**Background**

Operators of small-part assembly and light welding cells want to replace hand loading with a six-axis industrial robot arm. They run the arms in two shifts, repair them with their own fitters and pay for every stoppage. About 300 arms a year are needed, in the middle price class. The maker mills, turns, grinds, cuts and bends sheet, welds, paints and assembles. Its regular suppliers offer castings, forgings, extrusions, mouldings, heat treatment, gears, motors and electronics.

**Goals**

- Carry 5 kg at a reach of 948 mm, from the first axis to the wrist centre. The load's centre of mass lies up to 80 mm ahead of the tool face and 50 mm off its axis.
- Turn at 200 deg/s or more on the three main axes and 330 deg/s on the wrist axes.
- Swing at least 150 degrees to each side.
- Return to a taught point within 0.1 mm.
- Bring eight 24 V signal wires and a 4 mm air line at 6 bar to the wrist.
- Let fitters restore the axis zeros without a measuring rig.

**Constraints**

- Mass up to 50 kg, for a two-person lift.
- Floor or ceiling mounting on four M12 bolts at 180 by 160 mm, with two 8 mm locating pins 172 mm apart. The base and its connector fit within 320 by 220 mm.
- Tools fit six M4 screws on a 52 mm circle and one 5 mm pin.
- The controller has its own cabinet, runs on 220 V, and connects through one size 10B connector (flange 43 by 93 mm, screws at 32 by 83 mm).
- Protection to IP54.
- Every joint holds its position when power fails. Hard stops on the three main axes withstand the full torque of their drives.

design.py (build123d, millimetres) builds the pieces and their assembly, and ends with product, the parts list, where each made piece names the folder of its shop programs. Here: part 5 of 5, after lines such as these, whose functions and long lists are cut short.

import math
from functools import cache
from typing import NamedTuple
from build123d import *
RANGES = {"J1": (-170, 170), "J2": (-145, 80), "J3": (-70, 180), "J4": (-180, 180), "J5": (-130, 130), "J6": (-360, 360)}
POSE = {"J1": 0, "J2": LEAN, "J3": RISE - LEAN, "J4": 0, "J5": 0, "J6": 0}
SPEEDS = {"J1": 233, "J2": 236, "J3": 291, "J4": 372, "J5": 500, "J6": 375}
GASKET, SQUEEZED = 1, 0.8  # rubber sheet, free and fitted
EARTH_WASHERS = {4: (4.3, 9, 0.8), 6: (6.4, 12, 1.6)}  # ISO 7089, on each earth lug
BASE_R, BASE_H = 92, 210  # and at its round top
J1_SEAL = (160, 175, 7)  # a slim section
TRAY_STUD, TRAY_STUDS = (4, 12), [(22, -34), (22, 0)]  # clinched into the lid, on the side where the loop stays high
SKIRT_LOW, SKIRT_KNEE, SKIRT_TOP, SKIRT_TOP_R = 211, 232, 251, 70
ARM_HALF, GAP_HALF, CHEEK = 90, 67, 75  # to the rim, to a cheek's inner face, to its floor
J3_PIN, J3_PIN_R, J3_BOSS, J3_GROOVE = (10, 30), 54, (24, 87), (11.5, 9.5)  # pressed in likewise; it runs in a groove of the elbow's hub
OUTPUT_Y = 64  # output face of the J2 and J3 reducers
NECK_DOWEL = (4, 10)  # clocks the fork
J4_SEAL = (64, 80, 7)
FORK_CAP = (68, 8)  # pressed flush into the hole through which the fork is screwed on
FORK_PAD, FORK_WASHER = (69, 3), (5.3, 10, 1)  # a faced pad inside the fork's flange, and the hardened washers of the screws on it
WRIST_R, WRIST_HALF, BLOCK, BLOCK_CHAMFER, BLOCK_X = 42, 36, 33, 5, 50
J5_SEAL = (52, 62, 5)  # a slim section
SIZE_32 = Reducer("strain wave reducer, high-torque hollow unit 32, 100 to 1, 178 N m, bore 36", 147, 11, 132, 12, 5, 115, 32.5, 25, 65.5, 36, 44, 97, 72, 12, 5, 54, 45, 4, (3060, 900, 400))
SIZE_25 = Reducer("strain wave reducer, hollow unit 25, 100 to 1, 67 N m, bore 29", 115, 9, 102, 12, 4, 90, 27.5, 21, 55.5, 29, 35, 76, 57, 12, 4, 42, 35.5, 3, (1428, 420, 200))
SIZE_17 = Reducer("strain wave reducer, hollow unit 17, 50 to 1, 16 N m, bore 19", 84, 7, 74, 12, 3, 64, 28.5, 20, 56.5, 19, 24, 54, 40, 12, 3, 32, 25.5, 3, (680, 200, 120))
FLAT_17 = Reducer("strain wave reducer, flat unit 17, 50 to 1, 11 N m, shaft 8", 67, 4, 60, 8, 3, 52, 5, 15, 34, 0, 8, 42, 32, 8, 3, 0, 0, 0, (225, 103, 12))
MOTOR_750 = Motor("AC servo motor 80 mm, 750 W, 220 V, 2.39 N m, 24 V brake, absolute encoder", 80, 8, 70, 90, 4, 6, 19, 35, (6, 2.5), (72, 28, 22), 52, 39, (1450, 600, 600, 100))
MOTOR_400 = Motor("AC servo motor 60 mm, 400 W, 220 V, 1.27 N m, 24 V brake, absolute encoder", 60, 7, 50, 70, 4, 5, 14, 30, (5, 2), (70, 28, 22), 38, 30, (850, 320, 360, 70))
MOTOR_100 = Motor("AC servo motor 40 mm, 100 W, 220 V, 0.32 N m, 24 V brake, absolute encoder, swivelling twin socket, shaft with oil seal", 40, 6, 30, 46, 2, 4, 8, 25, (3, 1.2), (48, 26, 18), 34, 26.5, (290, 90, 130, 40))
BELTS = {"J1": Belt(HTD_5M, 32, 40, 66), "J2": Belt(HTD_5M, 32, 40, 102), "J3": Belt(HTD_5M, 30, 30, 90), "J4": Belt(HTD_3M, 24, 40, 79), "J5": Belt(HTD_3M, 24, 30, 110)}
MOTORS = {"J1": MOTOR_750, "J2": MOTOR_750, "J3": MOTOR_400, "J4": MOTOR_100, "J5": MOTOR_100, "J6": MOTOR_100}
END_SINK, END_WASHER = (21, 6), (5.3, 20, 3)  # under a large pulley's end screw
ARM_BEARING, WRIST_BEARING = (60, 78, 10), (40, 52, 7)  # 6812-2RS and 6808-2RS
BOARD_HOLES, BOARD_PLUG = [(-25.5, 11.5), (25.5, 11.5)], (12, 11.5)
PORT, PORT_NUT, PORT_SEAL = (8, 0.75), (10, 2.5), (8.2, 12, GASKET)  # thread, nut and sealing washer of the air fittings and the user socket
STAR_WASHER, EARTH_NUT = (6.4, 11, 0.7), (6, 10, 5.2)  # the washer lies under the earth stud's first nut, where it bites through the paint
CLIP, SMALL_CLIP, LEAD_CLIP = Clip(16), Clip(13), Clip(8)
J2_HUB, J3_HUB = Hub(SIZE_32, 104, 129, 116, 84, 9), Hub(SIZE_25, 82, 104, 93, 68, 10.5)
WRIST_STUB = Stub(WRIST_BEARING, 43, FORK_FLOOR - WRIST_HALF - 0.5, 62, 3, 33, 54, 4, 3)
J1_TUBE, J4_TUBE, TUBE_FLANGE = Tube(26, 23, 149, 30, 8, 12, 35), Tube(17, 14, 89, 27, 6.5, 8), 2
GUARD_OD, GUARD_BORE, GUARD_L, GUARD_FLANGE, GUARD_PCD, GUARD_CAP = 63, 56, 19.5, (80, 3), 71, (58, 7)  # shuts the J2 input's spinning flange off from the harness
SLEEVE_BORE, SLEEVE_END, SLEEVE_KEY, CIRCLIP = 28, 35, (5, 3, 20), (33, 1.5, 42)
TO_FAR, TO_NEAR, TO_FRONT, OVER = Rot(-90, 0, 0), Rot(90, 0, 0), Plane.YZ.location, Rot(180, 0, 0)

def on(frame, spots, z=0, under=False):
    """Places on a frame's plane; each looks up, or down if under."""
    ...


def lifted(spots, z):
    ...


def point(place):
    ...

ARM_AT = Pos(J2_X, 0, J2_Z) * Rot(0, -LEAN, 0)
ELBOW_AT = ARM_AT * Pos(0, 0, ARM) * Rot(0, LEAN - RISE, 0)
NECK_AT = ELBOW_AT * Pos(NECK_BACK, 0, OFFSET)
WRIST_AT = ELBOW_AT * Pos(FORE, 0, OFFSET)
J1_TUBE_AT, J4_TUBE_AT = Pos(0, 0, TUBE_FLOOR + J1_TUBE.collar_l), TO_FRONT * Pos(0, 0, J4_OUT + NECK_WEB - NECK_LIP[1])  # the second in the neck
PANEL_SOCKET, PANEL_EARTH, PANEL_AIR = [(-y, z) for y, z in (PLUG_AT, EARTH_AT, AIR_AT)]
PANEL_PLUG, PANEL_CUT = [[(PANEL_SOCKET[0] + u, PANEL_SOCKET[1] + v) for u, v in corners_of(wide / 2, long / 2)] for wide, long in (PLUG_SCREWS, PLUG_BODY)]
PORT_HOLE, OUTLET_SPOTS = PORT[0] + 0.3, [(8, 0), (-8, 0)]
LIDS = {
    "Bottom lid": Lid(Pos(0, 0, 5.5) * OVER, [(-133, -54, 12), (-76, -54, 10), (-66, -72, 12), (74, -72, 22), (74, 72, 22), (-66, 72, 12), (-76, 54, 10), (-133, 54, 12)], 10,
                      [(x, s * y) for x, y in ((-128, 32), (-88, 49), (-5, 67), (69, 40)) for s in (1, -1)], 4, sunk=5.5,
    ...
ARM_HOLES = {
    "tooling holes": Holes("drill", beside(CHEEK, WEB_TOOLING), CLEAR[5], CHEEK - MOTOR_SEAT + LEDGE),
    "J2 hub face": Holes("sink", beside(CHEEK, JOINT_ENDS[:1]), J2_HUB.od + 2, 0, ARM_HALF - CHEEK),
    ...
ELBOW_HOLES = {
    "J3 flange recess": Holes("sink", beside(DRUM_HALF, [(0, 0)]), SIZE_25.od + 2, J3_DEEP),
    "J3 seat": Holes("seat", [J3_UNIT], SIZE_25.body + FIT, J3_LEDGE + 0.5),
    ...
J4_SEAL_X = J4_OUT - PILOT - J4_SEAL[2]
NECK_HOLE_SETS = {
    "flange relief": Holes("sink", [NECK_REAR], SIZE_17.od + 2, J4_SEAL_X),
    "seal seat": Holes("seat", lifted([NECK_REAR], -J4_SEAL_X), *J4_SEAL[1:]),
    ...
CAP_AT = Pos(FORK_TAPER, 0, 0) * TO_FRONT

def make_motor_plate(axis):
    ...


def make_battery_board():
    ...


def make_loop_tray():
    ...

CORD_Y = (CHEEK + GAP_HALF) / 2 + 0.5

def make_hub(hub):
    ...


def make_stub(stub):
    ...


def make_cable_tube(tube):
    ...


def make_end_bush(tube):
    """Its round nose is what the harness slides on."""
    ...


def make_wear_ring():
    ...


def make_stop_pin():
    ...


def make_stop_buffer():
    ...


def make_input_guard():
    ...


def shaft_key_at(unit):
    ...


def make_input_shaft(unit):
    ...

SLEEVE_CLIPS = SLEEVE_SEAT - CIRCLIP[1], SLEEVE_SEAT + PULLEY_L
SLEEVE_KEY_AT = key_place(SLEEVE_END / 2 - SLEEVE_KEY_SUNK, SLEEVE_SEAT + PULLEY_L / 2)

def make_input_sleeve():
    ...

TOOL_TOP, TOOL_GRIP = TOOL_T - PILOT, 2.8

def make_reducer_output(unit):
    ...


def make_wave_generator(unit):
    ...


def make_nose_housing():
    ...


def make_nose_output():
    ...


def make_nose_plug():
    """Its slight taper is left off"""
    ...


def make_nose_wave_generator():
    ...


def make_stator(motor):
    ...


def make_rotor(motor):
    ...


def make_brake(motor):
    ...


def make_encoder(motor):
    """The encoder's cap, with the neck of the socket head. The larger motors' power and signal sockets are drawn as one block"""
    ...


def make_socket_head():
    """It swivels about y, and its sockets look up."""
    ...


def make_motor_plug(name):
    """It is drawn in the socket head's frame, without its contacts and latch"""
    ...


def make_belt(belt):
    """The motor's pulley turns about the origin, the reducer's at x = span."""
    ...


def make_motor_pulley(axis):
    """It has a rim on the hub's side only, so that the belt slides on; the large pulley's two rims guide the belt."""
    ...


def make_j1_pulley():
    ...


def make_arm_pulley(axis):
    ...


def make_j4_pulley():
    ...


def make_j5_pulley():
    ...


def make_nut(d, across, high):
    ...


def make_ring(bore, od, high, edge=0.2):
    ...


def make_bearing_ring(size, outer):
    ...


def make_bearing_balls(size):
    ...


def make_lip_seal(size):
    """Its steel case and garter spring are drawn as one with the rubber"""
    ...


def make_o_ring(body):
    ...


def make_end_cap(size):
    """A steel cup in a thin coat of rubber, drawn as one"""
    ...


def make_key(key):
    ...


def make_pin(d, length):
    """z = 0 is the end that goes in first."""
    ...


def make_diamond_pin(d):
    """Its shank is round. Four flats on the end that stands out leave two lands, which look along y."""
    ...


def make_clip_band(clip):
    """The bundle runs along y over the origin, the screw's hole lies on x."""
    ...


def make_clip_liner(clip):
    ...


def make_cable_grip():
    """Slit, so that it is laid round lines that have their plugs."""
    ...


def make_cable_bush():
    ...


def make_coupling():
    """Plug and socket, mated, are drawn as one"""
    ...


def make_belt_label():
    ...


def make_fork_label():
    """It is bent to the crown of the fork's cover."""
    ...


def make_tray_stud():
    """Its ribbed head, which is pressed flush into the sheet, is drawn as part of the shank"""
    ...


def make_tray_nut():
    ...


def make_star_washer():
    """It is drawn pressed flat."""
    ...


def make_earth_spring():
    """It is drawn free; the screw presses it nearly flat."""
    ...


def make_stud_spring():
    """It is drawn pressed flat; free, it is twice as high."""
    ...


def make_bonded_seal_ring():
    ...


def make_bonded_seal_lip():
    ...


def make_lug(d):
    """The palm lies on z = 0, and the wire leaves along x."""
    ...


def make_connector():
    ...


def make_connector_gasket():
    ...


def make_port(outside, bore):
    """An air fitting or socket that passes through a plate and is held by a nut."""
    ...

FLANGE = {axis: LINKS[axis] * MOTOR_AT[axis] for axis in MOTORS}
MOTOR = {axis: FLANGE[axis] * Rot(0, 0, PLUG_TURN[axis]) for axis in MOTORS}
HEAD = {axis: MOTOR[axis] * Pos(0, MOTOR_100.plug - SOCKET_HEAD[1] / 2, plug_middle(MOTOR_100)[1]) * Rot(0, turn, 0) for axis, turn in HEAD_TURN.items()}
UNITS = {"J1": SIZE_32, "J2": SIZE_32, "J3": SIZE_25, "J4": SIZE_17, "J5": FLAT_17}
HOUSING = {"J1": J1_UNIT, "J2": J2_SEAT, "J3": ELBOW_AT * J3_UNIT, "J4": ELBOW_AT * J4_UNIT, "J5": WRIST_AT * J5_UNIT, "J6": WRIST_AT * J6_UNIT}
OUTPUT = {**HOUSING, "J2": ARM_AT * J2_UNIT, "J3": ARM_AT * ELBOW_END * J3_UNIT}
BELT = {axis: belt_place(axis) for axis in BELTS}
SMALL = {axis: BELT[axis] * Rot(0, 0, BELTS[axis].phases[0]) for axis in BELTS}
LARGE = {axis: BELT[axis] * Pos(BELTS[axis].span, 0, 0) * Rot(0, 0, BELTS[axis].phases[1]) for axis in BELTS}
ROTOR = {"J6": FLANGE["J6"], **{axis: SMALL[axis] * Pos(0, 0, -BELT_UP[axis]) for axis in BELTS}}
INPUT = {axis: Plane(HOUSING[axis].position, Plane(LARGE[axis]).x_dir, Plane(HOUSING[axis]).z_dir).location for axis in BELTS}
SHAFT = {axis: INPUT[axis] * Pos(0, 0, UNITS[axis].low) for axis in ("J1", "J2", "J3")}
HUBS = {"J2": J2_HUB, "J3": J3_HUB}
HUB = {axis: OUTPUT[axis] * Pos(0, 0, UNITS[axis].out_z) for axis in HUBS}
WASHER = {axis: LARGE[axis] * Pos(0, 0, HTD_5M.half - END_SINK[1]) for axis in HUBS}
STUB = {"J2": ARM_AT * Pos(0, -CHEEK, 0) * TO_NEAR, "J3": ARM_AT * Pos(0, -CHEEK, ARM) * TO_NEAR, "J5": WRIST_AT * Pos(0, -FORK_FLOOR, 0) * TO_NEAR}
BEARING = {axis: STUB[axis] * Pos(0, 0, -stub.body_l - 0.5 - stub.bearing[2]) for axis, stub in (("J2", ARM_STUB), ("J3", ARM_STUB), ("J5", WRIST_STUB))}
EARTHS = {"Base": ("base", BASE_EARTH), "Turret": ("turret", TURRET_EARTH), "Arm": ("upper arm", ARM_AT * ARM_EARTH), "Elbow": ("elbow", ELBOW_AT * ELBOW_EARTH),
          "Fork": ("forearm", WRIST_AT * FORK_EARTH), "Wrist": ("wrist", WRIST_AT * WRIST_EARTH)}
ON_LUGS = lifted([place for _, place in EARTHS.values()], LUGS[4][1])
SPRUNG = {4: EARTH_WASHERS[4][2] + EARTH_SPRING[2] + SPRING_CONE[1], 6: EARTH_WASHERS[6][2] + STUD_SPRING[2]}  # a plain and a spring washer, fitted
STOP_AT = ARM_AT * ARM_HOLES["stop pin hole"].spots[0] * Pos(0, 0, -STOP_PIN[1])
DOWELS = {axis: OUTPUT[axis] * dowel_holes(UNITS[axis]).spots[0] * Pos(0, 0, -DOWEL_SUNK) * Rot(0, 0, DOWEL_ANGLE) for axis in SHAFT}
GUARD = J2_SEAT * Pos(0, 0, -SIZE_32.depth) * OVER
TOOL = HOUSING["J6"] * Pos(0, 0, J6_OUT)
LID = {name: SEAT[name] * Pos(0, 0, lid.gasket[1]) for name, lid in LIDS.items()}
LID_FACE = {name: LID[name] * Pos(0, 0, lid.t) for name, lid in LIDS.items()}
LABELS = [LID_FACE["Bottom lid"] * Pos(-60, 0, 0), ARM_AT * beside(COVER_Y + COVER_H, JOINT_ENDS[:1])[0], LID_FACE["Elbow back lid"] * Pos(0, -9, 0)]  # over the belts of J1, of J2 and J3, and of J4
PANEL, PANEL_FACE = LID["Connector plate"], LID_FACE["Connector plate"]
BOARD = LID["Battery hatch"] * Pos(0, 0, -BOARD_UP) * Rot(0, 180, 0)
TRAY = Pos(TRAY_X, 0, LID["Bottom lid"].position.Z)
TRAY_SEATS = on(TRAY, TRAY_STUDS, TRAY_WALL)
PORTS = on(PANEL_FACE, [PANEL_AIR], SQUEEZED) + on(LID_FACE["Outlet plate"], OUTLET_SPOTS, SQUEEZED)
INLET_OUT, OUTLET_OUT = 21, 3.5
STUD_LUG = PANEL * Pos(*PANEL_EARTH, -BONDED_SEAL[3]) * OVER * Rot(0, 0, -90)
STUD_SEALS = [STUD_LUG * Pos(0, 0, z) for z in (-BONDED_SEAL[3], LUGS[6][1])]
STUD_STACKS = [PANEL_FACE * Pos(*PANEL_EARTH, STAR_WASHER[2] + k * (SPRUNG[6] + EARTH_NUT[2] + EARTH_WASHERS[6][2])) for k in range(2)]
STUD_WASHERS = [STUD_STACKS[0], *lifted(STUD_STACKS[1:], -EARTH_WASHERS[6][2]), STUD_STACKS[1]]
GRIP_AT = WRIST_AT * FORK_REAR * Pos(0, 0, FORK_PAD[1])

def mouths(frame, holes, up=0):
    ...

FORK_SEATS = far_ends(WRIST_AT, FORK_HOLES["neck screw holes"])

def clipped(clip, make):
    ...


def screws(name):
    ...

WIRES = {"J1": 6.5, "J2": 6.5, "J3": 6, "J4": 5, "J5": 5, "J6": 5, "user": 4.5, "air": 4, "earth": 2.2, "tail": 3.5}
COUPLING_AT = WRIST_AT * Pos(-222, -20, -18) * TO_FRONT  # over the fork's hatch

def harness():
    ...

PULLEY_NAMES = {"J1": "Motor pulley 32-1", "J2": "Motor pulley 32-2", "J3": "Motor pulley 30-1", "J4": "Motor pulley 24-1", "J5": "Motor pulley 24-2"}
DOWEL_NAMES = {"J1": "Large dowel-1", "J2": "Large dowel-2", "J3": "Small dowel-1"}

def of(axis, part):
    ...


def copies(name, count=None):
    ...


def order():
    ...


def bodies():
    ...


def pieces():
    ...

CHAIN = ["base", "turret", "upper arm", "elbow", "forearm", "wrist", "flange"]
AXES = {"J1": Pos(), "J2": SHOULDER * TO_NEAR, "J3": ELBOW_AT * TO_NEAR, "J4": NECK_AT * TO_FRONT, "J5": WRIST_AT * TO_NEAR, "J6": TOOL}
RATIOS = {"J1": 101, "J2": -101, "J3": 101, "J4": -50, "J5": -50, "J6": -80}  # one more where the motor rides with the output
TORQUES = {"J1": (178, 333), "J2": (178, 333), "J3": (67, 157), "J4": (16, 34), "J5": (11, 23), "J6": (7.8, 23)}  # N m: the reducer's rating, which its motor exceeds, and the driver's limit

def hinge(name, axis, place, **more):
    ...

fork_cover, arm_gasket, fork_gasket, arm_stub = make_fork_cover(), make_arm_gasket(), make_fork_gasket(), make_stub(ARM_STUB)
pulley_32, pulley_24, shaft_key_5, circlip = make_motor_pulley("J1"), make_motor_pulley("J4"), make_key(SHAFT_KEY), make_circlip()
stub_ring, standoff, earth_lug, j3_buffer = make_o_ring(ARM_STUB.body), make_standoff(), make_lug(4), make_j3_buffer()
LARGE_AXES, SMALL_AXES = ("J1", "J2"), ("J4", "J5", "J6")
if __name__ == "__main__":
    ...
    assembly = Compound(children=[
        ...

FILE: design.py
        OUTPUT["J5"] * make_reducer_output(FLAT_17),  # Flat unit output-1
        *[INPUT[axis] * make_wave_generator(SIZE_32) for axis in LARGE_AXES],  # Size 32 wave generator
        INPUT["J3"] * make_wave_generator(SIZE_25),  # Size 25 wave generator-1
        INPUT["J4"] * make_wave_generator(SIZE_17),  # Size 17 wave generator-1
        INPUT["J5"] * make_wave_generator(FLAT_17),  # Flat unit wave generator-1
        HOUSING["J6"] * make_nose_housing(),  # Nose unit housing-1
        HOUSING["J6"] * make_nose_output(),  # Nose unit output-1
        HOUSING["J6"] * make_nose_wave_generator(),  # Nose unit wave generator-1
        *[MOTOR[axis] * make_stator(MOTOR_750) for axis in LARGE_AXES],  # 750 W stator
        MOTOR["J3"] * make_stator(MOTOR_400),  # 400 W stator-1
        *[MOTOR[axis] * make_stator(MOTOR_100) for axis in SMALL_AXES],  # 100 W stator
        *[ROTOR[axis] * make_rotor(MOTOR_750) for axis in LARGE_AXES],  # 750 W rotor
        ROTOR["J3"] * make_rotor(MOTOR_400),  # 400 W rotor-1
        *[ROTOR[axis] * make_rotor(MOTOR_100) for axis in SMALL_AXES],  # 100 W rotor
        *[MOTOR[axis] * make_brake(MOTOR_750) for axis in LARGE_AXES],  # 750 W brake
        MOTOR["J3"] * make_brake(MOTOR_400),  # 400 W brake-1
        *[MOTOR[axis] * make_brake(MOTOR_100) for axis in SMALL_AXES],  # 100 W brake
        *[MOTOR[axis] * make_encoder(MOTOR_750) for axis in LARGE_AXES],  # 750 W encoder
        MOTOR["J3"] * make_encoder(MOTOR_400),  # 400 W encoder-1
        *[MOTOR[axis] * make_encoder(MOTOR_100) for axis in SMALL_AXES],  # 100 W encoder
        *[HEAD[axis] * make_socket_head() for axis in SMALL_AXES],  # 100 W socket head
        *[HEAD[axis] * make_motor_plug("Power plug") for axis in SMALL_AXES],  # Power plug
        *[HEAD[axis] * make_motor_plug("Signal plug") for axis in SMALL_AXES],  # Signal plug
        FLANGE["J1"] * make_motor_plate("J1"),  # J1 motor plate-1
        BELT["J1"] * make_belt(BELTS["J1"]),  # J1 belt-1
        FLANGE["J2"] * make_motor_plate("J2"),  # J2 motor plate-1
        BELT["J2"] * make_belt(BELTS["J2"]),  # J2 belt-1
        FLANGE["J3"] * make_motor_plate("J3"),  # J3 motor plate-1
        BELT["J3"] * make_belt(BELTS["J3"]),  # J3 belt-1
        FLANGE["J4"] * make_motor_plate("J4"),  # J4 motor plate-1
        BELT["J4"] * make_belt(BELTS["J4"]),  # J4 belt-1
        FLANGE["J5"] * make_motor_plate("J5"),  # J5 motor plate-1
        BELT["J5"] * make_belt(BELTS["J5"]),  # J5 belt-1
        *[SMALL[axis] * pulley_32 for axis in LARGE_AXES],  # Motor pulley 32
        SMALL["J3"] * make_motor_pulley("J3"),  # Motor pulley 30-1
        *[SMALL[axis] * pulley_24 for axis in SMALL_AXES[:2]],  # Motor pulley 24
        LARGE["J1"] * make_j1_pulley(),  # J1 pulley-1
        LARGE["J2"] * make_arm_pulley("J2"),  # J2 pulley-1
        LARGE["J3"] * make_arm_pulley("J3"),  # J3 pulley-1
        LARGE["J4"] * make_j4_pulley(),  # J4 pulley-1
        LARGE["J5"] * make_j5_pulley(),  # J5 pulley-1
        SHAFT["J1"] * make_input_sleeve(),  # J1 input sleeve-1
        SHAFT["J2"] * make_input_shaft(SIZE_32),  # J2 input shaft-1
        SHAFT["J3"] * make_input_shaft(SIZE_25),  # J3 input shaft-1
        SHAFT["J1"] * SLEEVE_KEY_AT * make_key(SLEEVE_KEY),  # Sleeve key-1
        *[SHAFT["J1"] * Pos(0, 0, z) * circlip for z in SLEEVE_CLIPS],  # Circlip
        *[SHAFT[axis] * shaft_key_at(UNITS[axis]) * shaft_key_5 for axis in HUBS],  # Shaft key
        *[WASHER[axis] * make_ring(*END_WASHER) for axis in HUBS],  # End washer
        HUB["J2"] * make_hub(J2_HUB),  # J2 hub-1
        HUB["J3"] * make_hub(J3_HUB),  # J3 hub-1
        HUB["J2"] * Pos(0, 0, CORD_Y - OUTPUT_Y) * make_o_ring(J2_HUB.body),  # J2 hub O-ring-1
        HUB["J3"] * Pos(0, 0, CORD_Y - OUTPUT_Y) * make_o_ring(J3_HUB.body),  # J3 hub O-ring-1
        *[STUB[axis] * arm_stub for axis in HUBS],  # Arm stub
        *[STUB[axis] * Pos(0, 0, CORD_Y - CHEEK) * stub_ring for axis in HUBS],  # Stub O-ring
        *[BEARING[axis] * make_bearing_ring(ARM_BEARING, True) for axis in HUBS],  # Arm bearing outer ring
        *[BEARING[axis] * make_bearing_ring(ARM_BEARING, False) for axis in HUBS],  # Arm bearing inner ring
        *[BEARING[axis] * make_bearing_balls(ARM_BEARING) for axis in HUBS],  # Arm bearing balls
        BEARING["J5"] * make_bearing_balls(WRIST_BEARING),  # Wrist bearing balls-1
        STUB["J5"] * make_stub(WRIST_STUB),  # Wrist stub-1
        BEARING["J5"] * make_bearing_ring(WRIST_BEARING, True),  # Wrist bearing outer ring-1
        BEARING["J5"] * make_bearing_ring(WRIST_BEARING, False),  # Wrist bearing inner ring-1
        J1_TUBE_AT * make_cable_tube(J1_TUBE),  # J1 cable tube-1
        J1_TUBE_AT * make_cable_bush(),  # Cable bush-1
        J1_TUBE_AT * Pos(0, 0, -J1_TUBE.length) * make_end_bush(J1_TUBE),  # J1 end bush-1
        NECK_AT * J4_TUBE_AT * make_cable_tube(J4_TUBE),  # J4 cable tube-1
        NECK_AT * J4_TUBE_AT * Pos(0, 0, -J4_TUBE.length) * make_end_bush(J4_TUBE),  # J4 end bush-1
        GUARD * make_input_guard(),  # J2 input guard-1
        GUARD * Pos(0, 0, GUARD_L) * make_end_cap(GUARD_CAP),  # Guard cap-1
        TOOL * make_nose_plug(),  # Nose plug-1
        Pos(0, 0, BASE_H - J1_SEAL[2]) * make_lip_seal(J1_SEAL),  # J1 seal-1
        Pos(0, 0, SKIRT_LOW) * make_wear_ring(),  # J1 wear ring-1
        NECK_AT * TO_FRONT * Pos(0, 0, J4_SEAL_X) * make_lip_seal(J4_SEAL),  # J4 seal-1
        WRIST_AT * TO_FAR * Pos(0, 0, WRIST_HALF - J5_SEAL[2]) * make_lip_seal(J5_SEAL),  # J5 seal-1
        WRIST_AT * CAP_AT * make_end_cap(FORK_CAP),  # Fork end cap-1
        *[place * make_ring(*FORK_WASHER, 0.05) for place in FORK_SEATS],  # Fork washer
        STOP_AT * make_stop_pin(),  # Stop pin-1
        STOP_AT * make_stop_buffer(),  # Stop buffer-1
        *[place * j3_buffer for place in mouths(ELBOW_AT, ELBOW_HOLES["buffer pockets"], -J3_GROOVE[1])],  # J3 buffer
        mouths(ARM_AT, ARM_HOLES["J3 stop pin hole"], -J3_PIN[1])[0] * make_pin(*J3_PIN),  # J3 stop pin-1
        *[DOWELS[axis] * make_diamond_pin(SIZE_32.out_screw) for axis in LARGE_AXES],  # Large dowel
        DOWELS["J3"] * make_diamond_pin(SIZE_25.out_screw),  # Small dowel-1
        mouths(NECK_AT, NECK_HOLE_SETS["fork dowel hole"], -NECK_DOWEL[1] / 2)[0] * make_pin(*NECK_DOWEL),  # Fork dowel-1
        *clipped(CLIP, make_clip_band),  # Clip band
        *clipped(CLIP, make_clip_liner),  # Clip liner
        *clipped(SMALL_CLIP, make_clip_band),  # Small clip band
        *clipped(SMALL_CLIP, make_clip_liner),  # Small clip liner
        *clipped(LEAD_CLIP, make_clip_band),  # Lead clip band

        *clipped(LEAD_CLIP, make_clip_liner),  # Lead clip liner
        COUPLING_AT * make_coupling(),  # Coupling-1
        *[place * make_belt_label() for place in LABELS],  # Belt label
        WRIST_AT * make_fork_label(),  # Fork label-1
        GRIP_AT * make_cable_grip(),  # Cable grip-1
        PANEL_FACE * Pos(*PANEL_SOCKET, SQUEEZED) * make_connector(),  # Connector-1
        PANEL_FACE * Pos(*PANEL_SOCKET) * make_connector_gasket(),  # Connector seal-1
        *[place * make_nut(4, 7, 3.2) for place in on(PANEL, PANEL_PLUG, under=True)],  # Connector nut
        STUD_LUG * make_lug(6),  # Stud lug-1
        *[place * earth_lug for _, place in EARTHS.values()],  # Earth lug
        *[place * make_ring(*EARTH_WASHERS[4], 0.05) for place in ON_LUGS],  # Earth washer
        *[place * make_earth_spring() for place in lifted(ON_LUGS, EARTH_WASHERS[4][2])],  # Earth spring washer
        *[place * make_bonded_seal_ring() for place in STUD_SEALS],  # Bonded seal ring
        *[place * make_bonded_seal_lip() for place in STUD_SEALS],  # Bonded seal lip
        PANEL_FACE * Pos(*PANEL_EARTH) * make_star_washer(),  # Star washer-1
        *[place * make_ring(*EARTH_WASHERS[6], 0.05) for place in STUD_WASHERS],  # Stud washer
        *[place * make_stud_spring() for place in lifted(STUD_STACKS, EARTH_WASHERS[6][2])],  # Stud spring washer
        *[place * make_nut(*EARTH_NUT) for place in lifted(STUD_STACKS, SPRUNG[6])],  # Earth nut
        *[place * standoff for place in on(LID_FACE["Battery hatch"], BOARD_HOLES, under=True)],  # Standoff
        BOARD * make_battery_board(),  # Battery board-1
        TRAY * make_loop_tray(),  # Loop tray-1
        *[place * make_tray_stud() for place in on(TRAY, TRAY_STUDS, -LIDS["Bottom lid"].t)],  # Tray stud
        *[place * make_ring(*EARTH_WASHERS[4], 0.05) for place in TRAY_SEATS],  # Tray washer
        *[place * make_tray_nut() for place in lifted(TRAY_SEATS, EARTH_WASHERS[4][2])],  # Tray nut
        *[place * make_ring(*PORT_SEAL) for place in lifted(PORTS, -SQUEEZED)],  # Port seal
        PORTS[0] * make_port(INLET_OUT, WIRES["air"]),  # Air inlet-1
        PORTS[1] * make_port(OUTLET_OUT, WIRES["air"]),  # Air outlet-1
        PORTS[2] * make_port(OUTLET_OUT, WIRES["user"]),  # User socket-1
        *[place * make_nut(PORT[0], *PORT_NUT) for place in on(PANEL, [PANEL_AIR], under=True) + on(LID["Outlet plate"], OUTLET_SPOTS, under=True)],  # Port nut
        *screws("J1 flange screw"),  # J1 flange screw
        *screws("J2 flange screw"),  # J2 flange screw
        *screws("J3 flange screw"),  # J3 flange screw
        *screws("J4 flange screw"),  # J4 flange screw
        *screws("J5 flange screw"),  # J5 flange screw
        *screws("J6 flange screw"),  # J6 flange screw
        *screws("J1 output screw"),  # J1 output screw
        *screws("J2 output screw"),  # J2 output screw
        *screws("J3 output screw"),  # J3 output screw
        *screws("J4 output screw"),  # J4 output screw
        *screws("J5 output screw"),  # J5 output screw
        *screws("J6 output screw"),  # J6 output screw
        *screws("J2 hub screw"),  # J2 hub screw
        *screws("J3 hub screw"),  # J3 hub screw
        *screws("J1 input screw"),  # J1 input screw
        *screws("J2 input screw"),  # J2 input screw
        *screws("J3 input screw"),  # J3 input screw
        *screws("J4 input screw"),  # J4 input screw
        *screws("J2 end screw"),  # J2 end screw
        *screws("J3 end screw"),  # J3 end screw
        *screws("J5 end screw"),  # J5 end screw
        *screws("J6 end screw"),  # J6 end screw
        *screws("J2 stub screw"),  # J2 stub screw
        *screws("J3 stub screw"),  # J3 stub screw
        *screws("J5 stub screw"),  # J5 stub screw
        *screws("J1 motor screw"),  # J1 motor screw
        *screws("J2 motor screw"),  # J2 motor screw
        *screws("J3 motor screw"),  # J3 motor screw
        *screws("J4 motor screw"),  # J4 motor screw
        *screws("J5 motor screw"),  # J5 motor screw
        *screws("J6 motor screw"),  # J6 motor screw
        *screws("J1 plate screw"),  # J1 plate screw
        *screws("J2 plate screw"),  # J2 plate screw
        *screws("J3 plate screw"),  # J3 plate screw
        *screws("J4 plate screw"),  # J4 plate screw
        *screws("J5 plate screw"),  # J5 plate screw
        *screws("J1 set screw"),  # J1 set screw
        *screws("J2 set screw"),  # J2 set screw
        *screws("J3 set screw"),  # J3 set screw
        *screws("J4 set screw"),  # J4 set screw
        *screws("J5 set screw"),  # J5 set screw
        *screws("Fork screw"),  # Fork screw
        *screws("Stop screw"),  # Stop screw
        *screws("Guard screw"),  # Guard screw
        *screws("Clip screw"),  # Clip screw
        *screws("Base clip screw"),  # Base clip screw
        *screws("Elbow clip screw"),  # Elbow clip screw
        *screws("Fork clip screw"),  # Fork clip screw
        *screws("Far arm cover screw"),  # Far arm cover screw
        *screws("Near arm cover screw"),  # Near arm cover screw
        *screws("Far fork cover screw"),  # Far fork cover screw
        *screws("Near fork cover screw"),  # Near fork cover screw
        *screws("Bottom lid screw"),  # Bottom lid screw
        *screws("Connector plate screw"),  # Connector plate screw
        *screws("Battery hatch screw"),  # Battery hatch screw
        *screws("Turret lid screw"),  # Turret lid screw
        *screws("Elbow lid screw"),  # Elbow lid screw
        *screws("Elbow back lid screw"),  # Elbow back lid screw
        *screws("Fork hatch screw"),  # Fork hatch screw
        *screws("Outlet plate screw"),  # Outlet plate screw
        *screws("Connector screw"),  # Connector screw
        *screws("Earth stud"),  # Earth stud
        *screws("Base earth screw"),  # Base earth screw
        *screws("Turret earth screw"),  # Turret earth screw
        *screws("Arm earth screw"),  # Arm earth screw
        *screws("Elbow earth screw"),  # Elbow earth screw
        *screws("Fork earth screw"),  # Fork earth screw
        *screws("Wrist earth screw"),  # Wrist earth screw
        *screws("Board screw"),  # Board screw
    ])

    product = {
        "name": "Six-axis industrial robot arm, 5 kg, 948 mm",
        "yearly": 300,
        "pieces": pieces(),
        "bodies": bodies(),
        # The socket head screws are of class 12.9. Every screw but the earth screws, which have spring washers, is set with thread locker, which also seals the threads that go through a wall. Metal flanges with no gasket
        # (the reducers' seats, the J6 motor on its reducer, the fork on the neck, the wrist stub, the tray's studs in the bottom lid) get anaerobic sealant. Neither is listed as a join
        "joins": [[*pair, "press"] for pair in (
            ("J1 cable tube-1", "Turret-1"), ("J4 cable tube-1", "Neck-1"), ("J1 seal-1", "Base-1"), ("J4 seal-1", "Neck-1"), ("J5 seal-1", "Wrist body-1"), ("Fork end cap-1", "Fork-1"),
            ("Arm bearing outer ring-1", "Turret-1"), ("Arm bearing outer ring-2", "Elbow-1"), ("Wrist bearing outer ring-1", "Wrist body-1"), ("Stop pin-1", "Upper arm-1"),
            ("Cable bush-1", "J1 cable tube-1"), ("Cable grip-1", "Fork-1"), ("Standoff-1", "Battery hatch-1"), ("Standoff-2", "Battery hatch-1"),
            ("J3 stop pin-1", "Upper arm-1"), ("Fork dowel-1", "Neck-1"), ("Guard cap-1", "J2 input guard-1"), ("J1 wear ring-1", "Turret-1"), ("J3 buffer-1", "Elbow-1"), ("J3 buffer-2", "Elbow-1"),
            *[(stud, "Bottom lid-1") for stud in copies("Tray stud", 2)], *[(dowel, of(axis, "output")) for axis, dowel in DOWEL_NAMES.items()])]
        + [[*pair, "snap"] for pair in (("J1 end bush-1", "J1 cable tube-1"), ("J4 end bush-1", "J4 cable tube-1"), ("Stop buffer-1", "Stop pin-1"))]
        + [[*pair, "glue"] for pair in (("Belt label-1", "Bottom lid-1"), ("Belt label-2", "Far arm cover-1"), ("Belt label-3", "Elbow back lid-1"), ("Fork label-1", "Fork cover-1"))],
        "joints": [*[{**hinge(axis, axis, AXES[axis]), "on": CHAIN[k], "moves": CHAIN[k + 1], "range": [end - POSE[axis] for end in RANGES[axis]]} for k, axis in enumerate(AXES)],
                   *[hinge(f"{axis} input", axis, HOUSING[axis]) for axis in BELTS],
                   *[hinge(f"{axis} rotor", axis, FLANGE[axis]) for axis in MOTORS]],
        # A strain wave unit is drawn as three plain bodies, without its teeth, flexing cup, rollers and grease seals
        "couples": [*[{"follows": f"{axis} input" if axis in BELTS else f"{axis} rotor", "drive": axis, "ratio": ratio, "between": [of(axis, "wave generator"), of(axis, "housing" if axis in ("J1", "J3") else "output")], "unit": True} for axis, ratio in RATIOS.items()],
                    *[{"follows": f"{axis} rotor", "drive": f"{axis} input", "between": [PULLEY_NAMES[axis], f"{axis} pulley-1"], "belt": f"{axis} belt-1"} for axis in BELTS]],
        "drives": [{"joint": axis, "by": [of(axis, "stator"), of(axis, "rotor")], "rated": rated, "peak": peak, "speed": SPEEDS[axis], "brake": True} for axis, (rated, peak) in TORQUES.items()],
        "tools": [{"on": "Tool flange-1", "at": point(TOOL * Pos(0, 0, TOOL_TOP)), "payload_kg": 5}],
        # The controller stands in its own cabinet (220 V single phase, 2.4 kW); all its lines end at the base's connector.
        # Motor rails, 220 V three-phase from servo drivers 1 to 6: J1 and J2 4.2 A (12.6 A peak, 0.5 mm2), J3 2.6 A (7.8 A, 0.3 mm2), J4 to J6 1 A (3 A, 0.2 mm2).
        # Brake rail, 24 V 2 A from the controller's brake outputs: 0.45 A for J1 and J2, 0.3 A for J3, 0.25 A for each of J4 to J6.
        # Encoder rail, 5 V 0.9 A from the drivers, with one serial pair to each driver's input.
        # Backup rail, 3.6 V 0.3 mA from the battery board, by a red and a black lead to the connector's insert and on to all six encoders.
        # The cell is changed once a year through its own hatch, with the controller on and the drives off.
        # Each motor has one loom: phases and earth, brake pair, and a screened group of encoder and backup cores. Eight user wires, 24 V 1.5 A, run from the controller's I/O to the socket.
        # Each loom runs unbroken to its motor's own link, and parts there into two tails: phases and earth to the power plug, the rest to the signal plug. The user line has the only coupling.
        # Cables in order: the looms of J1 to J6; the power and signal tails of J4 to J6; user to the coupling, and on to the socket; the air tube, 6 bar; seven earth leads; the two battery leads.
        # The earth leads, 1.25 mm2 and 0.04 ohm in all, link connector, stud, base, turret, upper arm, elbow, fork and wrist.
        # The drivers limit each motor's current and heat; the controller's stop button cuts their torque and the brake rail.
        # The plugs at the J1 to J3 motors and at the board, the spiral wrap that binds the looms into one bundle, and the tie round the two earth leads beside each lug are left out
        "cables": harness(),
        "order": order(),
        "show": [{"move": {"J1": -60, "J2": -55, "J3": -5, "J5": -50}, "seconds": 1.2},
                 {"move": {"J2": -75, "J3": 5, "J5": -40, "J6": 180}, "seconds": 0.8},
                 {"move": {"J1": 0, "J2": -15, "J3": 25, "J4": 90, "J5": 60, "J6": 0}, "seconds": 1},
                 {"move": {"J1": 115, "J2": -50, "J3": 10, "J4": -95, "J5": 75, "J6": -190}, "seconds": 1.6},
                 {"move": {axis: 0 for axis in AXES}, "seconds": 1.4}],
        "stands": False,
        "mounted": ["Base-1"],
        "spec": {"grams": 43000, "volts": 220, "ip": 54}}
